Hand-over after Tuesday's visit to the toy brand. They sell construction kits under their own name and have them made under contract. They want a new one for children of 8 and up: a clip-together, solar-powered robot that rides a three-wheeled chopper. Volume is 100,000 a year.

What they asked for:

- It drives straight ahead in direct sun with no cell fitted. On dull days it runs from one LR03 (AAA) cell, at most 10.5 mm across and 44.5 mm long. The child picks sun, off or cell.
- On the cell: 1.5 V, 0.06 W at rated load, 0.05 to 0.1 m/s on a table, and up a 10-degree ramp without stalling or tipping over.
- The last gears should be seen turning from either side. That sells it in the shop.
- The head tips back at least 45 degrees towards the light and stays there. The hands hold the handlebar, but can be freed so that the arms can be posed.
- With the head level it fits a carton space of 160 long, 105 wide and 150 mm high. At most 130 g with its cell.
- A child leans on it: 50 N straight down on the shoulders must not break it.
- No glue or soldering for the child. Joints that are rebuilt must go together and apart by hand, with 25 N at most.
- The body must accept pieces from their other kits: round pegs of 3.5 mm in holes 3.7 mm deep, and hexagons of 3.4 mm across flats.
- EN 71, ASTM F963 and IEC 62115. The cell must need a tool to reach, even if a child pulls the body apart, and the fastener must not get lost. The panel must never charge the cell.

Price: 6 US dollars at the factory gate, without carton, tooling included. They will compare quotes on it, so watch the number of tools and the factory labour.

# The design

**1. What the ramp and the sun leave for the drive**

I budget 97 g with the cell. On 10 degrees that needs 0.097 × 9.81 × sin 10° = 0.17 N, plus some 0.03 N for rolling. Rear wheels of 38 mm turn this into 3.8 mN m at the axle. The rated input is only 0.06 W, so current and friction decide the drive.

**2. The panel is the roof of the head**

A panel of 46 × 35 mm, giving 2 V and 80 mA in full sun, lies under a 42 × 33 mm window. The body's back could take it too, but stands 70 degrees from level and would catch cos 70° = 34% of an overhead sun. On the head the panel can also be aimed. The back is left for the cell.

**3. A coreless motor and 205:1 in spur gears**

A common iron-core toy motor can need more than the panel's 80 mA just to turn. I choose a 6 × 12 mm coreless motor wound to 14 ohm. It should take about 16 mA when running and 42 mA at rated load: 1.5 V × 0.042 A = 0.06 W.

- Five stages, 8:34, 10:32, 10:40, 12:34 and 9:12, multiply to just over 205:1.
- At 8,500 rpm the wheels turn at 41 rpm, or 0.08 m/s.
- With an estimated 52% efficiency the axle gets 0.045 × 205 × 0.52 = 4.8 mN m, or 0.25 N at the tread.
- A worm would save stages. At a typical 35% it leaves 3.2 mN m, which is below the ramp's 3.8.

The four fine stages alternate nylon and acetal, so that like never rubs on like. Small pinions are shifted outward by 0.3 module against undercut, and their wheels inward by as much, which keeps the centre distances.

**4. The body is the gearbox**

A separate gearbox inside a body would add at least two mouldings and their tools. Instead, two ABS shells meet in the middle plane and carry the drive's shafts and pins. The body is 40 mm wide, with general walls of 1.2 mm.

Three steel pins, 2 × 35 mm, carry the three compound gears. Sleeves hold the two loose gears in their planes. The output gear passes the rear axle with 13.65 − 10.59 − 2.5 = 0.56 mm to spare, or 0.36 mm with both bearings' play taken up.

The spare holes in the flanks take the range's 3.5 mm pegs and 3.4 mm hexagons.

**5. Gears on show, both sides in step**

One outer pair would drive the solid axle. The brief wants gears seen from either side, so each side gets a coarse pair of module 1.3. Both pairs must then mesh together:

- Twelve teeth repeat on every flat of the axle's hexagon, so the wheel gear fits any way round.
- Nine teeth do not. One corner of the output shaft's hexagon is therefore cut off, and a pinion fits at one angle only.

**6. A hand on the shoulders**

The shoulders lie 10.6 mm ahead of the rear axle on a 100 mm wheelbase. Of 50 N, the front wheel gets 5.3 N and each rear wheel 22.4 N.

The rear axle steps down from 5 mm round to hexagons of 4.3 and 3.4 mm. The worst section is the start of the 4.3 mm hexagon: 22.4 N × 15.6 mm / 8.3 mm³ = 42 MPa. Acetal, at about 60, would bear that, but not a hand on one arm. With the arm 27.2 mm off the middle and the wheels 84.4 mm apart, the nearer wheel then gets 22.4 + 50 × 27.2 / 84.4 = 38.5 N, and the axle 38.5 × 15.6 / 8.3 = 72 MPa.

The arm's shoulder pin gets 50 N × 7.2 mm / 5.7 mm³ = 63 MPa, and ABS bears only 40. So axle and shoulder pins are of glass-filled nylon, good for about 100 MPa even when moist.

**7. A strut carries the front wheel, and the fork is for looks**

If the raked fork carried the wheel, its load would pass through 2.8 mm pegs, the fairing, the handlebar and the arms. A one-piece strut goes straight from the front axle to two 5 mm pegs on the body instead. At those pegs 5.3 N makes 2.65 × 73.5 / 12.3 = 16 MPa.

The front axle's shoulders stop the right strut eye and the left fork leg. Pressing on the fork therefore cannot pinch the wheel.

**8. Joints for small hands**

A plain round press fit in ABS turns a few hundredths of a millimetre into a large change of force. My sockets have three broad ribs, and the wall flexes between them. Interference is 0.05 mm where the kit is rebuilt, for an expected 10 to 20 N a peg, and 0.08 to 0.1 mm where pieces stay together or the socket is wide.

**9. Head and arms that stay put**

A plain friction neck loosens with wear. Here two sprung jaws click into twelve flutes on an acetal pin, every 30 degrees. The head goes back 62 degrees until it meets the body, so the 60-degree click can be used. About 22 g at 21 mm makes 4.5 mN m; I estimate that a click holds 33.

Each hand closes round a grip that plugs into the handlebar. Pulling out the grip frees the hand, and jaws at the shoulder hold the pose.

**10. Two supplies that never meet**

A three-position slide switch gives the motor the panel, nothing, or the cell through a resettable fuse on the board. No position joins panel and cell.

The cell lies in a holder of its own. Its door hooks under the holder, not under the shells, so it stays shut when the body is parted. The screw is waisted: its thread cuts through the door once and then stays behind it.

The panel's leads are hitched round a post in the body and leave through a rounded mouth behind the neck. They loop inside the head, so that tilting does not pull on the solder.

**Making**

- Shells, wheels, outer gears, strut, fork, arms, head and trim: injection-moulded ABS. At 100,000 a year the tools pay back.
- Fine gears: moulded nylon and acetal, with pinpoint gates that keep the teeth clean.
- Output shaft and neck pin: moulded acetal.
- Rear axle and shoulder pins: moulded glass-filled nylon.
- Contact plates: progressive die. Spring: coiled wire. Board: FR4.
- Bought: motor, panel, switch, fuse, plugs and sockets, steel pins, foam pad, cell and door screw.
- Wheels, wheel halves, outer gears, caps, grips and shoulder pins fit left and right, so each needs one tool.

**Assembly and service**

1. Factory: stick the foam pad to the panel. Press the motor into the right shell. Solder the board and the cell's leads, then put in board and holder together.
2. Add pins, sleeves, gears and output shaft; grease; hitch the panel's leads; press on the left shell.
3. Child: rear axle, outer gears, wheels and hub caps.
4. Strut, front wheel, axle, fork legs and caps; then arms, fairing with handlebar, and grips.
5. Neck and its pin. Build the head upside down beside the body: thread the plug through the lower head, plug in the panel, close the head, add eyes and brow, and push it on.
6. Cell, door, screw. Changing the cell undoes only this step.

**Check against the brief**

- Runs in sun: to be tested. 16 mA is a fifth of the panel's current in full sun. A solid axle and an unsteered front wheel should keep it straight, which the same test must show.
- 1.5 V, 0.06 W: met on the motor's estimated rated current. 42 mA makes 0.063 W, or 0.06 rounded, which is to be measured.
- Speed on the cell: met by calculation, 0.08 m/s in a range of 0.05 to 0.1. At the panel's 2 V it may run a third faster.
- Ramp: drive force met by calculation, 0.25 N against 0.20 N needed, or 0.23 N at 112 g; the motor stalls only at 0.12 × 205 × 0.52 / 19 = 0.67 N. Grip of hard wheels on a smooth ramp is to be tested. Tipping is estimated at 16 degrees, or about 13 with the head right back, also to be tested.
- Gears on show: met. Each side has a pair in the 17 mm gap between body and wheel, seen from above, ahead or behind. Square from the side, a closed wheel would hide all but the top of the pinion, so four windows open about a quarter of each rear wheel's web. They show teeth of the wheel gear, and the pinion as they pass it. The wheels must pass the 50 N test with them.
- Head: met, clicks at 30 and 60 degrees back for the 45 asked. Holding torque to be tested.
- Arms: met. The jaws' hold is to be tested. Nothing stops a freed arm before it reaches the drive pinion, 74 degrees down, and can jam it, so the shoulder must get a stop.
- Size: met, 144 × 94 × 134 mm in 160 × 105 × 150.
- Mass: 97 g estimated; 15% over would be 112 g, still within 130.
- 50 N on the shoulders: spread over both, axle and strut pass by calculation, at 42 MPa of 100 and 16 of 40; shells and wheels to be tested. With all 50 N on one arm, its pin at 63 MPa and the axle at 72 stay within the nylon's 100 only without notches. Their steps are drawn sharp, and a notch factor of 1.4 takes the axle to 101, so they must be rounded. The shells' shoulder sockets must be tested at 50 N on one arm, and the axle for friction and wear in the shells.
- Joint force: one peg, at 10 to 20 N, should stay within 25. Pressed in together, the two of strut or handlebar make 20 to 40 N, and the four of fairing or head 40 to 80: missed. Their ribs must grip less. All joints are to be tested; the ribs are tuned at the first shots.
- No glue or soldering for the child: met. The factory sticks the foam pad to the panel.
- Range pegs and hexagons: met, 3.5 and 3.4 mm in sockets 3.7 mm deep.
- Cell size and three-way switch: met. The bay is 10.9 mm wide for 10.5, and a 44.5 mm cell leaves the spring 2.7 mm. The switch is a common 0.3 A type. One rated at 100 mA would be overloaded: a stalled motor takes an estimated 98 at 1.5 V, or 98 × 1.6 / 1.5 = 105 at a fresh cell's 1.6 V.
- Safety standards: to be tested. Tool access, captive screw and separate supplies are built in.
- Price: not costed. Tools for 35 different mouldings and the factory labour must be costed against the 6 dollars before release. Shells as gearbox, shared left and right pieces, one motor and no controller serve it.

Weak spots that stay open until the brand says what pushes the kit must bear:

- A direct push on the front wheel makes 3 MPa per newton at the strut's pegs, so ABS at 40 MPa gives way near 13 N. More needs thicker pegs.
- A rear wheel pushed sideways at its rim bends its 3.4 mm hexagon by 19 mm / 4.1 mm³ = 4.6 MPa per newton, so the nylon's 100 MPa is reached near 22 N. Beyond that, the 4.3 mm hexagon must run on through the wheel. The web with its windows may give way sooner, which is to be tested.

design.py (build123d, millimetres) builds the pieces and their assembly, and ends with product, the parts list, where each made piece names the folder of its shop programs. Its other words: bodies: what moves as one, the first standing still; joins: how the copies of a body hold; joints: a tree, each at 0 in the pose drawn; holds_by: the pair that keeps a setting, or hand, or load; stops: copies that meet at the end of a range; couples: gears, screws, belts and cables; rolls: how it runs on the floor; cables: drawn only; order: each copy with the way it comes from, and how far; show: about six seconds of the product at work; set: formed after fitting; comes_out: pulls right out; along: threaded on before the wire is fixed; yearly: how many are made in a year; spec: the ratings, loads, sizes and flows of such a product; turn: leaves its place by turning; drives: what moves each axis; tolerances: datums, sizes and fits that matter, by piece. Part 1 of 3:

FILE: design.py
"""Solar robot kit, built as a trike: x to the robot's left, y to its rear, the origin under the rear axle."""

from functools import cache
from math import acos, atan2, cos, degrees, dist, pi, prod, radians, sin, sqrt, tan

from build123d import *


CUT = Mode.SUBTRACT


def polar(length, angle, start=(0, 0)):
    return (start[0] + length * cos(radians(angle)), start[1] + length * sin(radians(angle)))


def bearing(a, b):
    return degrees(atan2(b[1] - a[1], b[0] - a[0]))


# ---- Mouldings and fits
WALL = 1.2
DRAFT = 1
SLOPE = tan(radians(DRAFT))
SHUT_OFF = tan(radians(3))  # notches, where steel shuts on steel
TIGHT = 0.05  # a peg's interference in its socket's ribs: 10 to 20 N on or off; the ribs are cut steel-safe and tuned at the first shots
SNUG = 0.08  # the same in wide sockets, which flex more, and where pieces stay together from build to build
FIRM = 0.1  # the same in sprung jaws, and in small pieces that are pressed on for good
RIB_R, RIB_L, RIB_CLEAR = 1.2, 2, 0.08  # a rib's crown and gripping length, and the play of the socket between its ribs
RUNNING = 0.2  # plastic shafts
PIN_PLAY, PIN_SLIP, PIN_TIGHT = 0.12, 0.06, 0.04  # steel pins: running, standing in the left shell, and held in the right
SLIT = 1.3  # in a spring eye
LEAD_IN = 0.3
GATE_ROOM = 0.55  # left free over a gate's stub
LAND = 2.8  # the straight end of a drafted seat
HEX, BIG_HEX = 3.4, 4.3  # across flats
KEY = 0.7  # cut off one corner of a hexagon that goes in one way only
PEG = 3.5
SMALL_PEG, SMALL_PEG_L = 2.4, 4
SHAFT, AXLE_D = 4, 5

# ---- Axes, as (y, z)
LEAN = 10  # body and neck lean forward
REAR_R, FRONT_R = 19, 24
AXLE = (0, REAR_R)
FRONT = (-100, FRONT_R)
SHOULDER, ELBOW, HAND = (-10.6, 73), (-25.4, 64.7), (-47, 67.7)
NECK = (-16.8, 93.7)

# ---- Gear train: module, driving teeth, driven teeth
FIRST = (0.5, 8, 34)
SECOND = (0.5, 10, 32)
THIRD = (0.5, 10, 40)
FOURTH = (0.6, 12, 34)  # its wheel clears the rear axle by 0.55
FINAL = (1.3, 9, 12)  # both sides mesh in step: twelve teeth repeat with each flat of a hexagon, and the pinions are keyed
SHIFT, BACKLASH, ADDENDUM = 0.3, 0.2, 0.95  # in modules
FINAL_PRESSURE = 25


def centres(stage):
    return stage[0] * (stage[1] + stage[2]) / 2


OUTPUT = polar(centres(FINAL), 90 + LEAN, AXLE)
GEAR_3 = polar(centres(FOURTH), 110, OUTPUT)
GEAR_2 = polar(centres(THIRD), 92, GEAR_3)
GEAR_1 = polar(centres(SECOND), 108, GEAR_2)
MOTOR = polar(centres(FIRST), 211, GEAR_1)
GEAR_1_X, GEAR_2_X, GEAR_3_X, OUTPUT_X = 2.4, 5.2, 8, 11  # flat face of each wheel
GEAR_1_END, GEAR_2_END, GEAR_END = 11.2, 10.7, 14.2  # far end of each hub
FACE, PINION_FACE, OUTPUT_FACE = 1.8, 3.7, 2.5
END_FLOAT = 0.3
PIN_D, PIN_L = 2, 35  # ISO 2338
HUB_D, WEB_R = 3.9, 4.5
PIN_MOUTH = 0.4  # guides each pin into the shell as it closes
SLEEVE_D, SLEEVE_L = 4.2, 12
COLLAR_D = 5.6
MOTOR_D, MOTOR_L, MOTOR_SHAFT, MOTOR_SHAFT_L, MOTOR_NOSE = 6, 12, 0.8, 4, 2.2
MOTOR_X, MOTOR_PINION_X, MOTOR_PINION_L = 0.8, 1.7, 3.1
CRADLE_END, CRADLE_SLOT = 2.5, 2

# ---- Body shells; outlines are (y, z, corner radius)
HALF, WAIST_X, LEDGE_X = 20, 16, 16.6
FLANK_WALL = 1.1  # stiffened by the tubes of its holes
NECK_RISE = 5  # neck pin above the top


def top_at(y):
    foot = polar(-NECK_RISE, 90 + LEAN, NECK)
    return foot[1] + (y - foot[0]) * tan(radians(LEAN))


BACK_LOW, BACK_HIGH = (19.6, 36.6), (1.2, 88.2)
WAIST = [(-23.2, 25, 5), (-20.3, 17.6, 3), (-11, 14.2, 5), (3, 13.6, 6), (13.5, 20.5, 8), (*BACK_LOW, 1.8),
         (*BACK_HIGH, 1.8), (-7, top_at(-7), 4), (-23.4, top_at(-23.4), 5), (-27.4, 79.5, 8)]
LEDGE = [(-22.2, 25.2, 4), (-19.7, 18.9, 3), (-10.6, 16.2, 5), (2.4, 14.7, 6), (12, 21.6, 8), (16.6, 39.8, 6),
         (0.4, 84.4, 4), (-8, 89.8, 4), (-23, 86.9, 5), (-25.8, 79.4, 7)]
FLANK = [(-21.9, 25.3, 4), (-19.5, 19.2, 3), (-10.5, 16.5, 5), (2.3, 15, 6), (11.7, 21.8, 8), (16.2, 39.8, 6),
         (0, 83.8, 4), (-8.4, 89.6, 4), (-21.8, 85.2, 4), (-24.8, 79.2, 5)]
HOLE_DEPTH, HOLE_FLOOR, HOLE_WALL = 3.7, 1, 1.05
SPARE_HOLES = [(-11.5, 52.9), (-5, 53.7), (1.8, 48.9), (-1, 44.7), (7.7, 42.6), (11.2, 36.2),
               (-17.2, 42.7), (-18.7, 32.6), (-19.1, 27.4), (-14.5, 22.9)]
SIDE_HEX, LOW_HEX, AXLE_HEX = (-22.4, 42.4), (-12.6, 18.4), (-8, 20.1)
DROP = [(-13.7, 87, 0.5), (-10.2, 87.7, 0), (-11.1, 84.8, 0)]  # the topmost hole runs out to a point
SMALL_HOLE, SMALL_HOLE_D = (-14.3, 80.8), 2.6
LARGE_HOLE_D = 5
EDGE_POSTS = [((-19.2, 21.7), PEG), ((-25.4, 69), LARGE_HOLE_D)]
TAIL_POST = (11, 23.2)
TOP_POST, LEAD_POST = (-10.1, 86.1), (-18.8, 78.1)
POSTS = EDGE_POSTS + [(at, PEG) for at in (TAIL_POST, TOP_POST, LEAD_POST)]  # deep holes, whose posts peg the shells together
AXLE_COLLAR = 0.3
EAR_R, EAR_FOOT, EAR_IN, EAR_OUT = 3.6, 4.4, 3.1, 6.6
LUG = [(-12, 12, 0.5), (-4, 12, 0.5), (-3.6, 15, 0), (-12.4, 15, 0)]
LUG_X = 3.7
STRUT_TILT, STRUT_L, STRUT_X = 2, 73.5, 9.7
STRUT_SEAT = polar(STRUT_L, STRUT_TILT, FRONT)
STRUT_PEG, STRUT_PEG_L, STRUT_GRIP = 5, 6.5, 3
# The front is a stack of panels: half width, foot and head above the strut, corner radius, height
CHEST = (10.8, -3.5, 50, 2.5, 0)
BREASTPLATE = (8, 4.6, 48.6, 2, 0.8)
ARCH = (5.4, 4.8, 15.6, 5, 1.3)
BUTTON_D, BUTTON_V, BUTTON_H = 5.6, 10, 1.9
RIB_X, RIB_W, RIB_H, RIB_V = 6.4, 1.5, 1.3, (23.7, 25.9, 28.1)
BEAD, BEAD_D, BEAD_X = (-25, 83.8), 1.7, 15
# The panel's leads are hitched round the lead post, and leave behind the neck through a bell mouth
SPOUT_Y, SPOUT_THROAT, SPOUT_TOP, SPOUT_W, SPOUT_X = -6.8, 89.3, 91.8, 6.4, 3
SPOUT_BORE, SPOUT_R, SPOUT_FLARE = 1.1, 3, 56  # flare in degrees each way

# ---- Electrics
SWITCH_Z = 54.6
SWITCH_L, SWITCH_W, SWITCH_H, SWITCH_STEP = 10.6, 4.4, 4.5, 2
LEVER_L, LEVER_X, LEVER_Y = 4, 2, 1.5
SWITCH_PINS, SWITCH_LEGS = (-3, -1, 1, 3), (-5.1, 5.1)
SWITCH_PIN_HOLE, SWITCH_LEG_HOLE = 0.9, 1.5
BOARD_L, BOARD_W, BOARD_T = 32.4, 10.8, 1.2
BOARD_Y, BOARD_Z, BOARD_GRIP, BOARD_PLAY = -20.3, 51.8, 2.8, 0.15
BOARD_RAIL, RAIL_LIP, BOARD_FUNNEL = 9.4, 0.8, 1.2
SWITCH_AT = (0, SWITCH_Z - BOARD_Z)
SOCKET_AT = (-9.5, -2)
FUSE_AT, FUSE_L, FUSE_W, FUSE_H = (8.8, 0), 3.2, 1.6, 0.8  # size 1206
CELL_PADS, SOLAR_PADS = ((-9.6, 3.2), (-12.2, 3.2)), ((-1.2, -2), (-3.8, -2))  # plus, minus
PH_PITCH, PH_L, PH_W, PH_NEAR, PH_H, PH_PLUG_H, PH_HOLE = 2, 5.9, 4.5, 1.7, 6, 8, 0.8  # JST PH, two poles
PH_SIDE_L, PH_SIDE_W, PH_TAIL = 7.9, 5.5, 2.6  # its surface-mount, side-entry socket
WIRE_D = 0.8
CELL_D, CELL_L, CELL_NUB = 10.3, 44.3, 1.2  # IEC LR03 (AAA)
BAY_W, BAY_L, BAY_X, BAY_FLOOR = 10.9, 49.1, 5, -12.3
CELL_Z = -7
DOOR_W, DOOR_TOP, DOOR_GAP = 22, -0.3, 0.2
HOLDER_TOP = DOOR_TOP - WALL
HOLDER_W, HOLDER_L = 28.4, 51.8
TAB_Y, TAB_W, TAB_OUT, TAB_PLAY, FINGER_Y, FINGER_W = 12, 5, 2.2, 0.1, 21, 6
NAIL_W, NAIL_DEPTH = 8, 1.5
SCREW_X, SCREW_D, SCREW_L, SCREW_PILOT, SCREW_PITCH = -6.3, 2.2, 9, 1.7, 0.8
# The screw's thread cuts its way through the door once, and then stays behind it; unscrewed, it backs into a counterbore of the holder.
WAIST_D, WAIST_L, DOOR_HOLE, SCREW_ROOM = 1.5, 4.6, 1.8, 2.6
CONTACT_T, CONTACT_W, CONTACT_H, CONTACT_SLOT, CONTACT_RIB = 0.4, 10.4, 10.2, 1, 1
DIMPLE_D, DIMPLE_H = 1, 1.1  # 0.5 behind the ribs: the shortest pip of IEC 60086 (0.8) reaches it, a reversed cell doesn't
TAG_W, TAG_L, TAG_HOLE, TAG_BEND = 3, 4.8, 1.5, 60  # bend in degrees
SPRING_D, SPRING_WIRE, SPRING_COILS, SPRING_FREE = 4, 0.4, 2.5, 4.8  # bears inside the 4.3 minus flat of IEC 60086
SPRING_L = BAY_L - 2 * CONTACT_T - DIMPLE_H - CELL_L
PANEL_L, PANEL_W, PANEL_T, PANEL_CELLS, PANEL_Y = 46, 35, 2.5, 4, 32.1
PANEL_SOCKET_AT, PANEL_PLAY = (-3, 18.6), 0.45
FOAM_L, FOAM_W, FOAM_T, FOAM_SQUEEZED = 28, 26, 2, 1.4

# ---- Rear axle and wheels
OUTER_GEAR_X, OUTER_FACE = HALF + AXLE_COLLAR + END_FLOAT, 6
PINION_HUB_D, PINION_L, PINION_BEVEL, PINION_MOUTH, OUTPUT_END = 7.6, 7.4, 1.3, 3.9, 25
GEAR_HUB_D, TOOTH_SLOT, TOOTH_SLOT_DEPTH = 8.4, (5.9, 8.1, 0.8), 0.5  # the slot's radii and width
REAR_X, REAR_W, REAR_RIBS, REAR_RIB_D = 37.4, 9.6, 32, 1.7
REAR_TREAD_R, REAR_LIP_R, REAR_WEB = 18.2, 15.3, 6.9
REAR_WEB_T, REAR_RIM_T = 1, 1.15
REAR_RING_D, REAR_WELL_D, REAR_WELL, REAR_HUB_D, REAR_HUB_OUT = 13.8, 11.4, 4.3, 6.4, 1
REAR_BAR_W, REAR_PAD_W, REAR_PAD_R, REAR_PAD_H = 9.6, 8.8, 3.4, 1
REAR_WINDOW = [(5.4, 5.1, 0.6), (6.6, 3.9, 0.6), (8.4, 3.6, 0.6), (11.4, 9.4, 0.6), (8.7, 12, 0), (5.4, 13.7, 0.6)]  # one of four
REAR_BRACKET = [(9, -3.8, 1), (12.2, -9.6, 0), (13.6, -8.3, 0), (11, -3.4, 1), (11, 3.4, 1), (13.6, 8.3, 0), (12.2, 9.6, 0), (9, 3.8, 1)]
HUB_CAP_D, HUB_CAP_T = 10.6, 2.6
AXLE_END = REAR_X + REAR_WELL + HUB_CAP_T
AXLE_TURN = 360 / REAR_RIBS

# ---- Front wheel, strut and fork
FRONT_W, FRONT_LUGS, FRONT_LUG_D, FRONT_BAND = 4.9, 28, 1.9, 1
FRONT_TREAD_R, FRONT_LIP_R, FRONT_HUB_D, FRONT_HUB_L = 23, 21.5, 11, 6.6
FRONT_BAR_W, FRONT_BAR_TOP, FRONT_OVAL_R, FRONT_OVAL_Y, FRONT_PAD = 12, 19.4, 6, -12.6, 2
FRONT_FRAME_W, FRONT_FRAME_H = 1.2, 0.3
FRONT_WEB, FRONT_STEP, FRONT_RING_R, FRONT_SPOKE = 1, 0.4, 12, 42
FRONT_BRACKET = [(14.6, -4.6, 1), (18.2, -11.8, 0), (19.6, -9.8, 0), (16.6, -4.2, 1), (16.6, 4.2, 1), (19.6, 9.8, 0), (18.2, 11.8, 0), (14.6, 4.6, 1)]
FRONT_PEGS, FRONT_PEG_L = [(2.8, 16), (-2.8, FRONT_OVAL_Y)], 1.2
EYE_D, EYE_IN, EYE_OUT = 11.3, 6.9, 12.4
ROD_D, ROD_RIDGE_W, ROD_RIDGE_H, SOCKET_D, SOCKET_L = 4.8, 1.4, 0.2, 7.7, 10
YOKE_Y, CROWN_Y, CROWN_R, KNOT_D, KNOT_FRONT = 42.3, 38.4, 5.5, 6, 3.6
RAKE = 38.3
BAR_AT = polar(dist(FRONT, HAND), bearing(FRONT, HAND) - RAKE)  # along the fork and square off it
FORK_W, LEG_W, LEG_L, LEG_BACK, LEG_FRONT = 41, 5.7, 58, -0.4, 3.3
LEG_X = (FORK_W - LEG_W) / 2
LEG_BOSS_D, LEG_BLEND, CAP_D, CAP_L = 11, 2.5, 8.5, 4.3
LEG_PEGS, FAIRING_PEG, FAIRING_SOCKET_D = (46.4, 54), 2.8, 5
FRONT_AXLE_END, FRONT_JOURNAL, FRONT_STUB = 18.6, 4.2, 3.2
# The fairing lies along the fork: (x, along, corner radius), and its ridge stands square off the legs
FAIRING = [(22.8, 43.2, 0.8), (28.8, 64.7, 1.2), (17.5, 69, 1.5)]
FAIRING_TIP, FAIRING_NOTCH = 32.6, 59
RIDGE, RIDGE_RISE, CREASE, FAIRING_T = 12.5, 2.5, 12.5, 1.5  # rise and crease in degrees
BAR_D, BAR_X, BAR_PEGS, BAR_SEAT, BRACKET_W = 7.6, 20.5, (48.5, 55), 7.5, 4.2
BRACKET_T = 4
GRIP_PLUG_D, GRIP_PLUG_L, GRIP_COLLAR_L, GRIP_D, GRIP_L = 5.2, 4.5, 6.6, 6.4, 12
GRIP_GROOVE = 1.5  # takes a fingernail, between handlebar and hand

# ---- Arms, measured from their middle plane
ARM_X = 27.2
SHOULDER_D, SHOULDER_IN, SHOULDER_OUT, SPACER_D, SHOULDER_CAP_T = 14.6, -3.6, 3.4, 11.5, 2.2
SHOULDER_PIN, SHOULDER_HEX, SHOULDER_PLUG_L = 4.5, 3.8, 5
SHOULDER_TAPER, SHOULDER_FLOAT, SHOULDER_JAW = 0.25, 0.15, 4.5  # the pin widens toward its cap, and two jaws grip its foot
SPACER_END = HALF + SHOULDER_FLOAT - ARM_X
ELBOW_D, ELBOW_HALF, ARM_D, CUFF_D = 10.4, 3.7, 5.8, 6.8
HAND_D, HAND_BORE, HAND_HALF, HAND_GAP, HAND_PLAY, FINGERTIP_R = 13.3, 8.6, 3.4, 2.2, 0.4, 1

# ---- Neck and head; the head's origin lies between the eyes
NECK_L, NECK_FOOT, NECK_W, NECK_D, NECK_FLANGE = 12.1, 3.5, 5.8, 6.4, 1.6
NECK_PIN, NECK_HEX, NECK_PLUG_L = 3.2, 4.8, 5
CLICKS, CLICK_DEPTH, CLICK_FLANK = 12, 0.22, 40  # flutes round the pin, flank in degrees
CLICK_LIFT, CLICK_TIP, NECK_JAW = 0.14, 0.24, 5.4  # each jaw's tooth, and the jaw's length above the pin
HEAD_PITCH, NECK_SEAT = 2.5, (31, -13.6)
EYE_X, RIM_R, RIM_FRONT, RIM_BACK = 15.4, 11.6, -0.4, 4.3
CUP_R, CUP_FLOOR, LENS_D, LENS_SEAT, LENS_T, LENS_DOME = 9.1, 3, 14, 0.6, 1.2, 0.6
CUP_BACK = CUP_FLOOR - GATE_ROOM
CUP_PLAY, LENS_BOSS_D = 0.3, 4.8  # each cup lies free in its rim, and its lens's peg pins it to a boss
LENS_BOSS = LENS_SEAT + WALL
BARREL = [(3.6, 11.3), (18, 11.8), (35, 11), (52, 9.1), (63.8, 7.6)]  # y, radius
HEAD_L, HEAD_WALL, FRAME_WALL = 65.6, 1, 1.1
CHIN = [(0, 15.4, 3.1, 63), (-5, 15.3, 3.2, 62.5), (-8.2, 15.1, 3.3, 58), (-12.9, 13.3, 5.4, 47.6)]  # z, half width, front, rear
NECK_BOSS_D = 9
FRAME_X, FRAME_FRONT, FRAME_BACK, FRAME_TOP, VISOR_X, DECK_TOP = 21.9, 7, 57.2, 11.6, 19.6, 6.4
WINDOW_L, WINDOW_W = 42, 33
CHEEK_FOOT = [(27.1, 5.2), (27.5, 12), (27.2, 29), (24.9, 51)]
CHEEK_RIDGE, CHEEK_RIDGE_Z = [(28.6, 12), (28.2, 29)], 3.4
CHEEK_TOP = [(21, 6, 9.4), (24.3, 10.8, 10), (23.9, 27, 10), (21, 27, 10), (21, 50, 6.2)]
CHEEK_CORE = [(27.2, 11.5, 0), (27, 28, 0), (26.9, 12, 4.8), (26.7, 27.5, 4.8), (24.3, 12.5, 8.7), (24.1, 27, 8.7),
              (20, 11.5, 0), (20, 28, 0), (20, 12.5, 8.7), (20, 27, 8.7)]
HEAD_PEG_X, HEAD_PEG_ROWS = 19.6, {14: 8.8, 48: 6.2}  # y, and how deep each socket is cored
HEAD_PEGS = [(side * HEAD_PEG_X, y) for side in (1, -1) for y in HEAD_PEG_ROWS]
PANEL_POSTS = [(side * 10, PANEL_Y + y) for side in (1, -1) for y in (-11, 11)]
LEAD_HOLE, LEAD_HOLE_D = (-WIRE_D, 41), 7.6  # passes the plug
BROW = [(3.7, 1.3, 0), (5, 6.8, 0), (11.6, 12.9, 0), (18, 11.9, 0), (18, 14.4, 0), (11, 15.7, 0), (2.4, 8, 0), (2, 1.3, 0)]
BROW_Y, BROW_FRONT, BROW_BACK, BROW_BRIDGE, BROW_PEG_X = 1.7, 2.5, -1.4, 5.5, 14.6

# ---- Frames
SIDE = Plane.YZ  # pieces whose own z runs across the robot
BACK_MID = tuple((a + b) / 2 for a, b in zip(BACK_LOW, BACK_HIGH))
BACK_ANGLE = bearing(BACK_LOW, BACK_HIGH)
BACK = Plane((0, *BACK_MID), x_dir=(-1, 0, 0), z_dir=(0, *polar(1, BACK_ANGLE - 90))).location
FORK = Location((0, *FRONT), (RAKE, 0, 0))
NECK_TOP = polar(NECK_L, 90 + LEAN, NECK)
HEAD = Location((0, *NECK_TOP), (HEAD_PITCH, 0, 0)) * Pos(0, -NECK_SEAT[0], -NECK_SEAT[1])
BOARD = Plane.XZ.shift_origin((0, 0, BOARD_Z)).offset(-BOARD_Y).location
PANEL_Z = FRAME_TOP - FRAME_WALL - PANEL_T


# ---------------------------------------------------------------- sketches and features

def outline(points, plane=Plane.XY):
    """A polygon through (x, y) or (x, y, corner radius), as a face on the plane."""
    spots, corners = [Vector(p[0], p[1]) for p in points], []
    for k, p in enumerate(points):
        here, radius = spots[k], p[2] if len(p) > 2 else 0
        back, on = (spots[k - 1] - here).normalized(), (spots[(k + 1) % len(spots)] - here).normalized()
        half = acos(max(-1, min(1, back.dot(on)))) / 2
        if radius:
            reach = radius / tan(half)
            corners.append((here + back * reach, here + (back + on).normalized() * (radius / sin(half) - radius), here + on * reach))
        else:
            corners.append((here,))
    edges = []
    for k, corner in enumerate(corners):
        if len(corner) == 3:
            edges.append(Edge.make_three_point_arc(*corner))
        edges.append(Edge.make_line(corner[-1], corners[(k + 1) % len(corners)][0]))
    return Face(Wire(edges)).moved(plane.location)


def inset(points, by):
    """The same polygon with every side moved inward."""
    spots = [Vector(p[0], p[1]) for p in points]
    hand = 1 if sum(spots[k - 1].cross(spots[k]).Z for k in range(len(spots))) > 0 else -1
    moved = []
    for k, p in enumerate(points):
        a, b = (spots[k] - spots[k - 1]).normalized(), (spots[(k + 1) % len(spots)] - spots[k]).normalized()
        spot = spots[k] + Vector(-a.Y - b.Y, a.X + b.X) * (hand * by / (1 + a.dot(b)))
        radius = p[2] if len(p) > 2 else 0
        moved.append((spot.X, spot.Y, radius and max(radius - by * (1 if a.cross(b).Z * hand > 0 else -1), 0.2)))
    return moved


def rectangle(x0, x1, y0, y1, radius=0):
    return [(x0, y0, radius), (x1, y0, radius), (x1, y1, radius), (x0, y1, radius)]


def strip(a, b, width, radius=0):
    way = bearing(a, b)
    return [(*polar(width / 2, way + turn, end), radius) for end, turn in ((a, -90), (b, -90), (b, 90), (a, 90))]


def hexagon(flats, at=(0, 0), turn=0, key=0):
    """With a corner at that angle, from which key is cut off."""
    corners = [polar(flats / sqrt(3), turn + 60 * k, at) for k in range(6)]
    return [polar(2 * key, turn + way, corners[0]) for way in (-120, 120)] + corners[1:] if key else corners


def across(points):
    return [(-p[0], *p[1:]) for p in reversed(points)]


def stack(levels, mode=Mode.ADD, plane=Plane.XY):
    """A ruled loft through (height, polygon)."""
    loft([outline(points, plane.offset(z)) for z, points in levels], ruled=True, mode=mode)


def drafted(points, z0, z1, mode=Mode.ADD, plane=Plane.XY, slope=SLOPE):
    """A pad or pocket that narrows from z0 to z1."""
    stack([(z0, points), (z1, inset(points, abs(z1 - z0) * slope))], mode, plane)


def straight(points, z0, z1, mode=Mode.ADD, plane=Plane.XY):
    extrude(outline(points, plane.offset(z0)), z1 - z0, dir=plane.z_dir, mode=mode)


def turned(profile, places=((0, 0),), mode=Mode.ADD, plane=Plane.XY):
    """A profile of (radius, height, corner radius) revolved about the plane's normal at each place."""
    feature = revolve(outline(profile, Plane.XZ), Axis.Z, mode=Mode.PRIVATE)
    with Locations(*[plane.location * Pos(x, y) for x, y in places]):
        add(feature, mode=mode)


def boss(places, d, z0, z1, mode=Mode.ADD, plane=Plane.XY, slope=SLOPE):
    """A round boss or hole of diameter d at z0 that narrows toward z1."""
    turned([(0, z0), (d / 2, z0), (d / 2 - abs(z1 - z0) * slope, z1), (0, z1)], places, mode, plane)


def bore(places, d, z0, z1, plane=Plane.XY, mouth=LEAD_IN):
    """A straight seat from its chamfered mouth at z0 to z1."""
    way = 1 if z1 > z0 else -1
    turned([(0, z0 - way * 0.1), (d / 2 + mouth + 0.1, z0 - way * 0.1), (d / 2, z0 + way * mouth), (d / 2, z1), (0, z1)], places, CUT, plane)


def seat(places, d, z0, z1, plane=Plane.XY, mouth=LEAD_IN):
    """A bore that is drafted from its chamfered mouth at z0 to a straight land at z1."""
    way, r = 1 if z1 > z0 else -1, d / 2 + (abs(z1 - z0) - LAND - mouth) * SLOPE
    turned([(0, z0 - way * 0.1), (r + mouth + 0.1, z0 - way * 0.1), (r, z0 + way * mouth), (d / 2, z1 - way * LAND), (d / 2, z1), (0, z1)], places, CUT, plane)


def hex_hole(flats, z0, z1, at=(0, 0), turn=0, mode=CUT, key=0):
    """A hexagon that is drafted from its chamfered mouth at z0 to z1."""
    way, wide = 1 if z1 > z0 else -1, flats + abs(z1 - z0) * 2 * SLOPE
    stack([(z, hexagon(size, at, turn, key)) for z, size in ((z0, wide + 0.3), (z0 + way * 0.2, wide), (z1, flats))], mode)


def ribbed(places, size, z0, z1, plane=Plane.XY, hexagonal=False, turn=0, key=0, reach=None, grip=RIB_L, tight=TIGHT):
    # A drafted socket from z0 to z1 for a round or hexagonal peg of that size, which goes in by reach. Three broad ribs guide the peg
    # and grip its end, and the wall flexes between them, so that it can be plugged again and again
    way, depth, r, rib_r = 1 if z1 > z0 else -1, abs(z1 - z0), (size + RIB_CLEAR) / 2, min(RIB_R, size / 3)
    mouth, land = r + depth * SLOPE, max((reach or depth) - LEAD_IN - grip, 2 * LEAD_IN)
    with BuildPart(mode=Mode.PRIVATE) as core_pin:
        if hexagonal:
            hex_hole(2 * r, z0, z1, turn=turn, mode=Mode.ADD, key=key)
        else:
            turned([(0, z0 - way * 0.1), (mouth + 0.3, z0 - way * 0.1), (mouth, z0 + way * 0.2), (r, z1), (0, z1)])
        spots = [polar((size - tight) / 2 + rib_r, turn + 30 + k * 120) for k in range(3)]
        if key:  # the key takes most of the first rib's flat, so that rib bears on the key's own flat
            spots[0] = polar(size / sqrt(3) - key - tight / 2 + rib_r, turn)
        start = z0 + way * LEAD_IN
        turned([(0, start), (rib_r - (tight + RIB_CLEAR) / 2, start), (rib_r, z0 + way * land), (rib_r, z1 + way), (0, z1 + way)], spots, CUT)
    with Locations(*[plane.location * Pos(x, y) for x, y in places]):
        add(core_pin.part, mode=CUT)


def hex_socket(flats, z0, z1, at=(0, 0), turn=0, plane=Plane.XY, **more):
    ribbed([at], flats, z0, z1, plane, True, turn, **more)


def peg(places, d, z0, z1, plane=Plane.XY):
    """A straight peg from z0 to its chamfered tip at z1."""
    tip = z1 - (LEAD_IN if z1 > z0 else -LEAD_IN)
    turned([(0, z0), (d / 2, z0), (d / 2, tip), (d / 2 - LEAD_IN, z1), (0, z1)], places, plane=plane)


def hex_peg(flats, z0, z1, plane=Plane.XY, key=0):
    tip, section = z1 - (LEAD_IN if z1 > z0 else -LEAD_IN), hexagon(flats, key=key)
    stack([(z0, section), (tip, section), (z1, inset(section, LEAD_IN))], plane=plane)


def groove(d, z0, z1, plane=Plane.XY):
    # cores out a boss on the front axle from its hidden face
    inside, outside = (FRONT_JOURNAL + RUNNING) / 2 + 1, d / 2 - WALL + 0.1
    turned([(inside, z0), (outside, z0), (outside - 0.1, z1), (inside + 0.1, z1)], mode=CUT, plane=plane)


def teeth(module, count, z, shift=0.0, pressure=20, thinner=0.0):
    """The outline of an involute gear at height z, with a tooth on +x."""
    angle, pitch = radians(pressure), module * count / 2
    base, tip, root = pitch * cos(angle), pitch + module * (ADDENDUM + shift) - thinner, pitch - module * (1.25 - shift) - thinner

    def flank(r, tooth, side):
        roll = acos(min(base / r, 1))
        half = (pi / 2 + 2 * shift * tan(angle)) / count - (BACKLASH * module / 4 + thinner) / pitch + tan(angle) - angle - tan(roll) + roll
        return Vector(*polar(r, 360 * tooth / count + side * degrees(half)), z)

    start, edges = max(base, root), []
    for k in range(count):
        rising = [flank(r, k, -1) for r in (start, (start + tip) / 2, tip)]
        falling = [flank(r, k, 1) for r in (tip, (start + tip) / 2, start)]
        if start > root:
            edges.append(Edge.make_line(flank(root, k, -1), rising[0]))
        edges += [Edge.make_three_point_arc(*rising), Edge.make_line(rising[-1], falling[0]), Edge.make_three_point_arc(*falling)]
        if start > root:
            edges.append(Edge.make_line(falling[-1], flank(root, k, 1)))
        edges.append(Edge.make_line(flank(root, k, 1), flank(root, k + 1, -1)))
    return Face(Wire(edges))


# ---------------------------------------------------------------- body shells (own x, y, z = the robot's y, z, x)

CHEST_PLANE = Plane((*STRUT_SEAT, 0), x_dir=(*polar(SLOPE, STRUT_TILT), 1), z_dir=(*polar(-1, STRUT_TILT), SLOPE))
STRUT_PLANE = Plane((*STRUT_SEAT, 0), x_dir=(0, 0, 1), z_dir=(*polar(-1, STRUT_TILT), 0))
HATCH_PLANE = Plane((*BACK_MID, 0), x_dir=(*polar(1, BACK_ANGLE), 0), z_dir=(0, 0, 1))  # y is the depth under the back
EAR_PLANE = Plane((*NECK, 0), x_dir=(*polar(1, LEAN), 0), z_dir=(0, 0, 1))
EAR = [(-EAR_FOOT, -NECK_RISE - 0.8, 0), (EAR_FOOT, -NECK_RISE - 0.8, 0), (EAR_R - 0.1, EAR_R, EAR_R - 0.2), (0.1 - EAR_R, EAR_R, EAR_R - 0.2)]
TUBE_END = HALF - HOLE_DEPTH - HOLE_FLOOR
INNER = HALF - 1  # inner bosses rise from within the side wall


def half_panel(width, foot, head, radius):
    return [(-2, foot - 0.1, 0), (width, foot + 0.2, 0.6), (width, head - 0.2, radius), (-2, head + 0.1, 0)]


def shell_levels(under):
    """The shell's sections from the seam outward, that far under its skin."""
    return [(0, inset(WAIST, under)), (WAIST_X - under, inset(WAIST, under + WAIST_X * SLOPE)),
            (LEDGE_X - under, inset(LEDGE, under)), (HALF - max(under * FLANK_WALL / WALL, 0.4), inset(FLANK, under * 0.9))]


def chest_room(under):
    width, foot, _, radius, _ = CHEST
    face = half_panel(width - under, foot + under + 0.6, 37.6 + WALL - under, radius)
    stack([(-under, face), (-6, inset(face, -0.6))], plane=CHEST_PLANE)
    width, foot, _, radius, height = BREASTPLATE
    face = half_panel(width - under, foot + under, 37.2 + WALL - under, radius)
    stack([(height - under, face), (-under - 0.1, inset(face, -0.3))], plane=CHEST_PLANE)


def notches(side, mode=CUT, reach=0):
    # openings on the seam for the switch, the battery and, on the right, the panel's lead
    slot_y, slot_x = LEVER_Y / 2 + 0.5, LEVER_X / 2 + SWITCH_STEP + 0.5
    drafted(rectangle(-32 - reach, -25, SWITCH_Z - slot_y - 0.2, SWITCH_Z + slot_y + 0.2), 0, slot_x, mode, slope=SHUT_OFF)
    hatch_x = DOOR_W / 2 + DOOR_GAP
    hatch_s = HOLDER_L / 2 + DOOR_GAP + hatch_x * SHUT_OFF * 0.7
    drafted(rectangle(-hatch_s, hatch_s, -2 - reach, 2.6), 0, hatch_x, mode, HATCH_PLANE, SHUT_OFF * 0.7)
    if side < 0:
        knee = (SPOUT_BORE / 2, SPOUT_THROAT + SPOUT_R * tan(radians(SPOUT_FLARE / 2)))
        bell = [(SPOUT_BORE / 2, SPOUT_THROAT - WALL, 0), (*knee, SPOUT_R), (*polar(SPOUT_R, 90 - SPOUT_FLARE, knee), 0)]
        drafted([(SPOUT_Y + y, *rest) for y, *rest in bell + across(bell)], 0, 2 * WIRE_D + 0.1, mode, slope=SHUT_OFF)


@cache
def shell_skin():
    with BuildPart() as skin:
        stack([*shell_levels(0), (HALF, inset(FLANK, 0.4))])
        # rims of the holes that lie on the edge
        for at, d in EDGE_POSTS:
            boss([at], d + 2 * HOLE_WALL + 2 * HALF * SLOPE, 0, HALF)
        boss([SIDE_HEX], 6.4, CHEST[0] - 2, HALF)
        boss([LOW_HEX, TAIL_POST], 6.2, WAIST_X - 0.5, HALF)
        boss([SPARE_HOLES[-2]], 6.6, WAIST_X - 0.5, HALF)
        boss([AXLE], AXLE_D + 2, HALF - 0.5, HALF + AXLE_COLLAR)
        # chest, breastplate, arch, button and three ribs
        face = half_panel(*CHEST[:4])
        stack([(-5.6, inset(face, -1.2)), (0, face)], plane=CHEST_PLANE)
        for *sizes, height in (BREASTPLATE, ARCH):
            stack([(-0.2, inset(half_panel(*sizes), -0.4)), (height, half_panel(*sizes))], plane=CHEST_PLANE)
        turned([(0, 0), (BUTTON_D / 2 + 0.4, 0), (BUTTON_D / 2, BUTTON_H, 0.4), (0, BUTTON_H)], [(0, BUTTON_V)], plane=CHEST_PLANE)
        for v in RIB_V:
            rib = [(-2, v - RIB_W / 2 - 0.1, 0), (RIB_X, v - RIB_W / 2 + 0.05, 0.6), (RIB_X, v + RIB_W / 2 - 0.05, 0.6), (-2, v + RIB_W / 2 + 0.1, 0)]
            stack([(BREASTPLATE[4] - 0.1, rib), (RIB_H, inset(rib, 0.25))], plane=CHEST_PLANE)
        turned([(0, 0), (BEAD_D / 2 + BEAD_X * SLOPE, 0), (BEAD_D / 2, BEAD_X, 0.7), (0, BEAD_X)], [BEAD])
        stack([(0, LUG), (LUG_X - 0.6, inset(LUG, LUG_X * SLOPE)), (LUG_X, inset(LUG, 0.6))])
        stack([(EAR_IN, EAR), (EAR_OUT - 0.4, inset(EAR, (EAR_OUT - EAR_IN) * SLOPE)), (EAR_OUT, inset(EAR, 0.4))], plane=EAR_PLANE)
        drafted(rectangle(SPOUT_Y - SPOUT_W / 2, SPOUT_Y + SPOUT_W / 2, SPOUT_THROAT - 0.6, SPOUT_TOP, 0.8), 0, SPOUT_X)
        peg([(STRUT_X, 0)], STRUT_PEG, -4.4, STRUT_PEG_L, STRUT_PLANE)
        split(bisect_by=Plane.XY)
    return skin.part


def shell_room(side):
    # the room in a shell, less all that stands in it
    # the two loose gears run between their hub's end and a sleeve
    seats = {GEAR_1: GEAR_1_END + END_FLOAT if side > 0 else SLEEVE_L + END_FLOAT - GEAR_1_X, GEAR_2: GEAR_2_END + END_FLOAT,
             GEAR_3: GEAR_END + END_FLOAT if side > 0 else SLEEVE_L + END_FLOAT - GEAR_3_X}
    tubes = [(at, PEG, TUBE_END) for at in SPARE_HOLES] + [(at, PEG + 0.3, TUBE_END) for at in (SIDE_HEX, LOW_HEX, AXLE_HEX)]
    tubes += [(SMALL_HOLE, SMALL_HOLE_D, TUBE_END), (SHOULDER, SHOULDER_PIN, HALF - SHOULDER_PLUG_L)]
    tubes += [(at, d + RUNNING, GEAR_END + END_FLOAT) for at, d in ((AXLE, AXLE_D), (OUTPUT, SHAFT))]
    tubes += [(at, PIN_D + 0.6, end) for at, end in seats.items()] + [(at, d, 0) for at, d in POSTS]
    tubes += [(MOTOR, LARGE_HOLE_D, TUBE_END) if side > 0 else (MOTOR, MOTOR_D + 0.2, CRADLE_END)]
    inner = inset(FLANK, WALL)
    with BuildPart() as room:
        stack(shell_levels(WALL))
        chest_room(WALL)
        for at, d, end in tubes:
            boss([at], d + 2 * HOLE_WALL + 1.4 * (INNER - end) * SLOPE, INNER, end, CUT)
        drafted(inset(DROP, -HOLE_WALL), INNER, TUBE_END, CUT)
        drafted(strip(TOP_POST, polar(PEG, 90 + LEAN, TOP_POST), PEG + 0.6), INNER, 0, CUT)
        # webs close every gap that would leave a thin blade of steel in the mould
        for k, (at, d, end) in enumerate(tubes):
            for other, other_d, other_end in tubes[:k]:
                if -0.6 < dist(at, other) - (d + other_d) / 2 - 2 * HOLE_WALL < 1.3:
                    drafted(strip(at, other, 0.7 * min(d, other_d, PEG) + 1), INNER, max(end, other_end), CUT)
            for a, b in zip(inner, inner[1:] + inner[:1]):
                way = bearing(a, b)
                along, off = polar(dist(a[:2], at), bearing(a, at) - way)
                if 0 < along < dist(a[:2], b[:2]) and -0.3 < off - d / 2 - HOLE_WALL < 1.2:
                    drafted(strip(at, polar(off + 2.5, way - 90, at), 0.7 * d + 1), INNER, max(end, TUBE_END), CUT)
        # pocket for the board's end, and fingers behind the battery holder's wings
        rim = WALL + 0.2 if side < 0 else BOARD_FUNNEL + 0.8
        drafted(rectangle(BOARD_Y - 6, BOARD_Y + rim, BOARD_Z - BOARD_W / 2 - rim, BOARD_Z + BOARD_W / 2 + rim), INNER, BOARD_L / 2 - BOARD_GRIP, CUT)
        if side < 0:  # two rails keep the board upright until the left shell's funnel takes it; the lower one leaves room for the socket
            for way, back in ((1, BOARD_Y + rim + 0.1), (-1, BOARD_Y)):
                edge, front = BOARD_Z + way * BOARD_W / 2, BOARD_Y - BOARD_T - rim - 0.1
                rail = [(back, -RAIL_LIP - 0.2), (back, rim + 0.2), (BOARD_Y - 8, rim + 0.2), (BOARD_Y - 8, 0.2), (front, 0.2), (front, -RAIL_LIP - 0.2)]
                drafted([(y, edge + way * z) for y, z in rail], INNER, BOARD_L / 2 - BOARD_RAIL, CUT)
        for s in (FINGER_Y, -FINGER_Y):
            depth = WALL - HOLDER_TOP + BOARD_PLAY
            drafted(rectangle(s - FINGER_W / 2, s + FINGER_W / 2, depth, depth + 1.7), INNER, HOLDER_W / 2 - 2, CUT, HATCH_PLANE)
    return room.part, seats


def body_shell(side):
    room, seats = shell_room(side)
    with BuildPart() as shell:
        add(shell_skin())
        add(room, mode=CUT)
        notches(side)
        # spare holes for the kit's other builds
        floor = HALF - HOLE_DEPTH
        ribbed(SPARE_HOLES, PEG, HALF, floor)
        drafted(DROP, HALF, floor + 0.2, CUT)
        seat([SMALL_HOLE], SMALL_HOLE_D, HALF, floor, mouth=0.15)
        seat([MOTOR], LARGE_HOLE_D, HALF, floor, mouth=0.15)
        for at in (SIDE_HEX, LOW_HEX, AXLE_HEX):
            hex_socket(HEX, HALF, floor, at, 90 + LEAN)
        # the posts are cored from outside, and meet in a peg and a socket
        for at, d in POSTS:
            boss([at], d, HALF, WALL if side > 0 else SMALL_PEG_L + 0.2 + WALL, CUT)
        if side > 0:
            peg([at for at, _ in POSTS], SMALL_PEG, 0.5, -SMALL_PEG_L)
        else:
            ribbed([at for at, _ in POSTS], SMALL_PEG, 0, SMALL_PEG_L + 0.2, reach=SMALL_PEG_L, tight=SNUG)
        # bearings and seats
        seat([AXLE], AXLE_D + RUNNING, GEAR_END + END_FLOAT, HALF + AXLE_COLLAR)
        seat([OUTPUT], SHAFT + RUNNING, GEAR_END + END_FLOAT, HALF)
        hex_socket(SHOULDER_HEX, HALF, HALF - SHOULDER_PLUG_L, SHOULDER)
        for at, end in seats.items():
            if side < 0 and at != GEAR_2:
                ribbed([at], PIN_D, end, PIN_L / 2, tight=PIN_TIGHT)
            else:
                seat([at], PIN_D + (PIN_PLAY if at == GEAR_2 else PIN_SLIP), end, PIN_L / 2 + END_FLOAT, mouth=PIN_MOUTH if side > 0 else LEAD_IN)
        half_w = BOARD_W / 2 + BOARD_PLAY
        slot = rectangle(BOARD_Y - BOARD_T - BOARD_PLAY, BOARD_Y + BOARD_PLAY, BOARD_Z - half_w, BOARD_Z + half_w)
        pocket, rails = BOARD_L / 2 - BOARD_GRIP, BOARD_L / 2 - BOARD_RAIL
        if side > 0:
            lead_in = [(pocket, inset(slot, -BOARD_FUNNEL)), (pocket + BOARD_FUNNEL, slot)]
        else:
            lead_in = [(rails, inset(slot, -0.4)), (rails + LEAD_IN, inset(slot, -0.6 * (pocket - rails) * SLOPE)), (pocket, slot)]
        stack([*lead_in, (BOARD_L / 2 + BOARD_PLAY, slot)], CUT)
        if side > 0:
            hex_socket(HEX, EAR_OUT, EAR_IN, plane=EAR_PLANE, tight=SNUG)
        else:
            seat([NECK], NECK_PIN + PIN_PLAY, EAR_IN, EAR_OUT)
            # the motor's cradle, with a slot for its leads
            ribbed([MOTOR], MOTOR_D, CRADLE_END, MOTOR_L - MOTOR_X, turn=15, grip=MOTOR_L, tight=FIRM)
            boss([MOTOR], MOTOR_D - 1.4, CRADLE_END, TUBE_END, CUT)
            drafted(strip(MOTOR, polar(MOTOR_D - 0.4, -15, MOTOR), CRADLE_SLOT + 0.4), CRADLE_END, TUBE_END - 0.3, CUT)
            mirror(about=Plane.XY, mode=Mode.REPLACE)
    return shell.part


def make_left_shell():
    return body_shell(1)


def make_right_shell():
    return body_shell(-1)


# ---------------------------------------------------------------- battery (own z out of the back, y up it)

BAY = rectangle(BAY_X - BAY_W / 2, BAY_X + BAY_W / 2, -BAY_L / 2, BAY_L / 2)
CONTACT = [(-CONTACT_W / 2, CONTACT_H + BAY_FLOOR - CELL_Z, 1), (-CONTACT_W / 2, BAY_FLOOR - CELL_Z, 0.5), (-TAG_W / 2, BAY_FLOOR - CELL_Z, 0.2),
           (-TAG_W / 2, BAY_FLOOR - CELL_Z - TAG_L, 1)]
CONTACT += across(CONTACT)
TAG_EYE = BAY_FLOOR - CELL_Z - TAG_L + TAG_W / 2


TAG_ROOT = BAY_FLOOR - CELL_Z - WALL + 0.3
TAG_HINGE = Axis((0, TAG_ROOT, 2 * CONTACT_T), (-1, 0, 0))
TAG_ARC = radians(TAG_BEND) * 1.5 * CONTACT_T
TAG = Pos(TAG_HINGE.position) * Rot(-TAG_BEND, 0, 0) * Pos(-TAG_HINGE.position) * Pos(0, TAG_ARC, 0)  # from the flat to the bent tag
HOOK_TOP = HOLDER_TOP - WALL - TAB_PLAY


def tab_notches(mode):
    """Room for the door's hooks to swing in under the holder's own wing, so that the cell stays shut in if the shells are parted."""
    for y in (TAB_Y, -TAB_Y):
        notch = rectangle(BAY_X, BAY_X + BAY_W / 2 + WALL + 0.3, y - TAB_W / 2 - 0.6, y + TAB_W / 2 + 0.6)
        drafted(notch, HOLDER_TOP, HOOK_TOP - WALL - 1.2, mode, slope=SHUT_OFF)


def make_battery_holder():
    under, depth = HOLDER_TOP - WALL, HOLDER_TOP - BAY_FLOOR
    with BuildPart() as holder:
        straight(rectangle(-HOLDER_W / 2, HOLDER_W / 2, -HOLDER_L / 2, HOLDER_L / 2, 0.5), under, HOLDER_TOP)
        drafted(inset(BAY, -WALL), under, BAY_FLOOR - WALL)
        boss([(SCREW_X, 0)], 2.2 * SCREW_D, under, DOOR_TOP - SCREW_L)
        stack([(BAY_FLOOR, BAY), (HOLDER_TOP, inset(BAY, -depth * 0.7 * SLOPE))], CUT)
        for end in (1, -1):
            # two ribs and a slot in the floor hold each contact plate
            near = end * (BAY_L / 2 - CONTACT_SLOT)
            for x in (BAY_X - BAY_W / 2 + 0.5, BAY_X + BAY_W / 2 - 0.5):
                drafted(rectangle(x - 1.2, x + 1.2, near - end * CONTACT_RIB, near), BAY_FLOOR, HOLDER_TOP - 1.5, slope=0.6 * SLOPE)
            straight(rectangle(BAY_X - TAG_W / 2 - 0.2, BAY_X + TAG_W / 2 + 0.2, near, end * BAY_L / 2), BAY_FLOOR - WALL, BAY_FLOOR, CUT)
        tab_notches(CUT)
        boss([(SCREW_X, 0)], SCREW_ROOM, HOLDER_TOP, DOOR_TOP - WAIST_L + LEAD_IN, CUT)
        bore([(SCREW_X, 0)], SCREW_PILOT, DOOR_TOP - WAIST_L + LEAD_IN, DOOR_TOP - SCREW_L - 1, mouth=0.2)
    return holder.part


def make_battery_door():
    edge, sole = DOOR_W / 2, HOOK_TOP - WALL
    hook = [(edge - WALL - 0.05, HOLDER_TOP), (edge - WALL, HOOK_TOP - 0.2), (edge - 0.2, sole), (edge + TAB_OUT, sole),
            (edge + TAB_OUT, HOOK_TOP - LEAD_IN), (edge + TAB_OUT - 2 * LEAD_IN, HOOK_TOP), (edge, HOOK_TOP), (edge, HOLDER_TOP)]
    nail = rectangle(-edge - 3, NAIL_DEPTH - edge, -NAIL_W / 2, NAIL_W / 2, 1.4)
    with BuildPart() as door:
        straight(rectangle(-edge, edge, -HOLDER_L / 2, HOLDER_L / 2, 0.8), HOLDER_TOP, DOOR_TOP)
        for y in (TAB_Y, -TAB_Y):
            straight(hook, y - TAB_W / 2, y + TAB_W / 2, plane=Plane.XZ)
        # a notch for a fingernail, bevelled underneath
        stack([(DOOR_TOP, nail), (DOOR_TOP - WALL / 2, nail), (HOLDER_TOP, inset(nail, -WALL / 2))], CUT)
        with Locations((SCREW_X, 0, DOOR_TOP)):
            Hole(DOOR_HOLE / 2)
    return door.part


def contact_blank():
    with BuildPart() as plate:
        straight(CONTACT, 0, CONTACT_T)
        boss([(0, 0)], DIMPLE_D + 2 * DIMPLE_H, CONTACT_T, CONTACT_T + DIMPLE_H, slope=1)
        boss([(0, 0)], DIMPLE_D + 2 * DIMPLE_H, 0, DIMPLE_H, CUT, slope=1)
        with Locations((0, TAG_EYE, CONTACT_T)):
            Hole(TAG_HOLE / 2)
    return plate.part


def make_contact_plate():
    """Its tag is bent under the holder's floor after fitting, which keeps it in its slot."""
    blank = contact_blank()
    tag = split(blank, Plane.XZ.offset(TAG_ARC - TAG_ROOT)).moved(TAG)
    with BuildPart() as plate:
        add(blank)
        split(bisect_by=Plane.XZ.offset(-TAG_ROOT), keep=Keep.BOTTOM)
        revolve(plate.faces().sort_by(Axis.Y)[0], TAG_HINGE, TAG_BEND)
        add(tag)
    return plate.part


def make_contact_spring():
    with BuildPart() as spring:
        turned(rectangle(SPRING_D / 2 - SPRING_WIRE, SPRING_D / 2, 0, SPRING_L))  # the room that the fitted coil takes
    return spring.part


def make_cell():
    r, shoulder = CELL_D / 2, CELL_L - CELL_NUB
    with BuildPart() as cell:
        turned([(0, 0), (r - 0.4, 0), (r, 0.5), (r, shoulder - 0.5), (r - 0.4, shoulder), (1.85, shoulder), (1.85, CELL_L), (0, CELL_L)])
    return cell.part


def make_door_screw():
    with BuildPart() as screw:
        turned([(0, -SCREW_L), (WAIST_D / 2, -SCREW_L), (SCREW_D / 2, SCREW_PITCH - SCREW_L), (SCREW_D / 2, -WAIST_L), (WAIST_D / 2, -WAIST_L),
                (WAIST_D / 2, 0), (2.1, 0), (2.1, 1.1), (1.4, 1.8), (0, 1.8)])
        with Locations((0, 0, 1.8)):
            Box(2.2, 0.5, 1.8, mode=CUT)
            Box(0.5, 2.2, 1.8, mode=CUT)
    return screw.part


# ---------------------------------------------------------------- board, switch and plugs

BOARD_HOLES = [((SWITCH_AT[0] + x, SWITCH_AT[1]), SWITCH_PIN_HOLE) for x in SWITCH_PINS]
BOARD_HOLES += [((SWITCH_AT[0] + x, SWITCH_AT[1]), SWITCH_LEG_HOLE) for x in SWITCH_LEGS]
BOARD_HOLES += [((SOCKET_AT[0] + k * PH_PITCH / 2, SOCKET_AT[1]), PH_HOLE) for k in (-1, 1)] + [(at, PH_HOLE) for at in CELL_PADS + SOLAR_PADS]


def make_switch_board():
    with BuildPart() as board:
        straight(rectangle(-BOARD_L / 2, BOARD_L / 2, -BOARD_W / 2, BOARD_W / 2), 0, BOARD_T)
        for at, d in BOARD_HOLES:
            with Locations((*at, BOARD_T)):
                Hole(d / 2)
    return board.part


def make_switch_body():
    with BuildPart() as body:
        with Locations((0, 0, SWITCH_H / 2)):
            Box(SWITCH_L - 0.4, SWITCH_W - 0.4, SWITCH_H)
        with Locations((0, 0, SWITCH_H / 2 + 0.4)):
            Box(SWITCH_L, SWITCH_W, SWITCH_H - 0.8)  # the steel frame folded round the base
        with Locations((0, 0, SWITCH_H)):
            Box(LEVER_X + 2 * SWITCH_STEP + 0.2, LEVER_Y + 0.2, 2, mode=CUT)
        with Locations(*[(x, 0, -1.2) for x in SWITCH_PINS]):
            Box(0.6, 0.4, 4)
        with Locations(*[(x, 0, -1) for x in SWITCH_LEGS]):
            Box(0.3, 1.1, 4)
    return body.part


def make_switch_lever():
    with BuildPart() as lever:
        straight(rectangle(-SWITCH_STEP - LEVER_X / 2, -SWITCH_STEP + LEVER_X / 2, -LEVER_Y / 2, LEVER_Y / 2), SWITCH_H - 0.95, SWITCH_H + LEVER_L)
    return lever.part


def make_fuse():
    with BuildPart() as fuse:
        straight(rectangle(-FUSE_L / 2, FUSE_L / 2, -FUSE_W / 2, FUSE_W / 2), 0, FUSE_H)
    return fuse.part


PH_BODY = rectangle(-PH_L / 2, PH_L / 2, PH_NEAR - PH_W, PH_NEAR)
PH_KEY = rectangle(-0.7, 0.7, 0, PH_NEAR)


def make_socket():
    with BuildPart() as socket:
        straight(PH_BODY, 0, PH_H)
        straight(inset(PH_BODY, 0.5), 1.5, PH_H, CUT)
        straight(PH_KEY, 2.5, PH_H, CUT)
        with Locations((-PH_PITCH / 2, 0, -1.5), (PH_PITCH / 2, 0, -1.5)):
            Box(0.5, 0.5, 3.4)
    return socket.part


PH_SIDE_BASE = PH_NEAR - PH_SIDE_W

def make_panel_socket():
    with BuildPart() as socket:
        straight(rectangle(-PH_SIDE_L / 2, PH_SIDE_L / 2, PH_SIDE_BASE, PH_NEAR), 0, PH_H)
        straight(inset(PH_BODY, 0.5), 1.5, PH_H, CUT)
        straight(PH_KEY, 2.5, PH_H, CUT)
        for x in (-PH_PITCH / 2, PH_PITCH / 2):
            straight(rectangle(x - 0.25, x + 0.25, PH_SIDE_BASE, PH_SIDE_BASE + 0.3), -PH_TAIL, 0)
    return socket.part


def make_plug():
    with BuildPart() as plug:
        straight(inset(PH_BODY, 0.48), 1.5, PH_PLUG_H)
        straight(PH_BODY, PH_PLUG_H - 1, PH_PLUG_H)
        straight(inset(PH_KEY, 0.1), 2.7, PH_PLUG_H)
    return plug.part


def make_motor_can():
    r = MOTOR_D / 2
    with BuildPart() as can:
        turned([(0, 0.4 - MOTOR_L), (r - 0.5, 0.4 - MOTOR_L), (r - 0.5, -MOTOR_L), (r, -MOTOR_L), (r, 0, 0.4), (MOTOR_NOSE / 2, 0), (MOTOR_NOSE / 2, 0.5), (0, 0.5)])
        with Locations((0, 0, 0.5)):
            Hole(MOTOR_SHAFT / 2 + 0.03, MOTOR_L - 1.5)
    return can.part


def make_motor_shaft():
    with BuildPart() as shaft:
        turned([(0, 3 - MOTOR_L), (MOTOR_SHAFT / 2, 3 - MOTOR_L), (MOTOR_SHAFT / 2, MOTOR_SHAFT_L - 0.1), (MOTOR_SHAFT / 2 - 0.1, MOTOR_SHAFT_L), (0, MOTOR_SHAFT_L)])
    return shaft.part


def cell_grid(mode):
    pitch = (WINDOW_L - 1) / PANEL_CELLS
    with BuildSketch(Plane.XY.offset(PANEL_T)) as cells:
        with GridLocations(0, pitch, 1, PANEL_CELLS):
            Rectangle(WINDOW_W - 1.5, pitch - 0.6)
    extrude(cells.sketch, -0.3, mode=mode)


def make_solar_panel():
    with BuildPart() as panel:
        straight(rectangle(-PANEL_W / 2, PANEL_W / 2, -PANEL_L / 2, PANEL_L / 2, 1.5), 0, PANEL_T)
        cell_grid(CUT)
    return panel.part


def make_solar_cells():
    with BuildPart() as cells:
        cell_grid(Mode.ADD)
    return cells.part


def make_foam_pad():
    with BuildPart() as pad:
        straight(rectangle(-FOAM_W / 2, FOAM_W / 2, -FOAM_L / 2, FOAM_L / 2, 1), -FOAM_T, 0)
    return pad.part


# ---------------------------------------------------------------- gears and shafts (own z along the axis)

def wheel_disc(stage, face):
    """A toothed wheel on z = 0, its web thinned from the hub's side."""
    extrude(teeth(stage[0], stage[2], 0, -SHIFT), face, dir=(0, 0, 1))
    rim = stage[0] * (stage[2] / 2 - 4)
    turned([(WEB_R, face), (WEB_R + 0.2, WALL), (rim - 0.2, WALL), (rim, face)], mode=CUT)


def compound_gear(wheel, pinion, pinion_face, length, loose=True):
    # a wheel with the next stage's pinion on it
    with BuildPart() as gear:
        wheel_disc(wheel, FACE)
        extrude(teeth(pinion[0], pinion[1], FACE, SHIFT), pinion_face, dir=(0, 0, 1))
        if length > FACE + pinion_face + 0.01:
            boss([(0, 0)], HUB_D + 0.1, FACE + pinion_face, length)
        if loose:
            bore([(0, 0)], PIN_D + PIN_PLAY, 0, length + 1)
        else:
            ribbed([(0, 0)], PIN_D, 0, length, grip=length, tight=FIRM)
    return gear.part


def make_first_gear():
    return compound_gear(FIRST, SECOND, PINION_FACE, GEAR_1_END - GEAR_1_X)


def make_second_gear():
    return compound_gear(SECOND, THIRD, PINION_FACE, GEAR_2_END - GEAR_2_X, loose=False)


def make_third_gear():
    return compound_gear(THIRD, FOURTH, GEAR_END - GEAR_3_X - FACE, GEAR_END - GEAR_3_X)


def make_output_gear():
    with BuildPart() as gear:
        wheel_disc(FOURTH, OUTPUT_FACE)
        boss([(0, 0)], BIG_HEX + 2.8, OUTPUT_FACE, GEAR_END - OUTPUT_X)
        hex_socket(BIG_HEX, 0, GEAR_END - OUTPUT_X)
    return gear.part


def make_motor_pinion():
    with BuildPart() as pinion:
        extrude(teeth(FIRST[0], FIRST[1], 0, SHIFT), MOTOR_PINION_L, dir=(0, 0, 1))
        ribbed([(0, 0)], MOTOR_SHAFT, 0, MOTOR_PINION_L, grip=MOTOR_PINION_L, tight=FIRM)
    return pinion.part


def make_steel_pin():
    r = PIN_D / 2
    with BuildPart() as pin:
        turned([(0, 0), (r - 0.2, 0), (r, 0.2), (r, PIN_L - 0.2), (r - 0.2, PIN_L), (0, PIN_L)])
    return pin.part


def make_gear_sleeve():
    with BuildPart() as sleeve:
        boss([(0, 0)], SLEEVE_D + SLEEVE_L * SLOPE, SLEEVE_L / 2, 0)
        boss([(0, 0)], SLEEVE_D + SLEEVE_L * SLOPE, SLEEVE_L / 2, SLEEVE_L)
        with Locations((0, 0, SLEEVE_L)):
            Hole((PIN_D + RUNNING) / 2)
    return sleeve.part


def make_output_shaft():
    with BuildPart() as shaft:
        boss([(0, 0)], SHAFT, -OUTER_GEAR_X, OUTER_GEAR_X, slope=0)
        for side in (1, -1):
            hex_peg(HEX, side * OUTER_GEAR_X, side * OUTPUT_END, key=KEY)
        hex_peg(BIG_HEX, OUTPUT_X, GEAR_END)
        for z in (OUTPUT_X - WALL, -GEAR_END):
            boss([(0, 0)], COLLAR_D, z, z + WALL, slope=0)
    return shaft.part
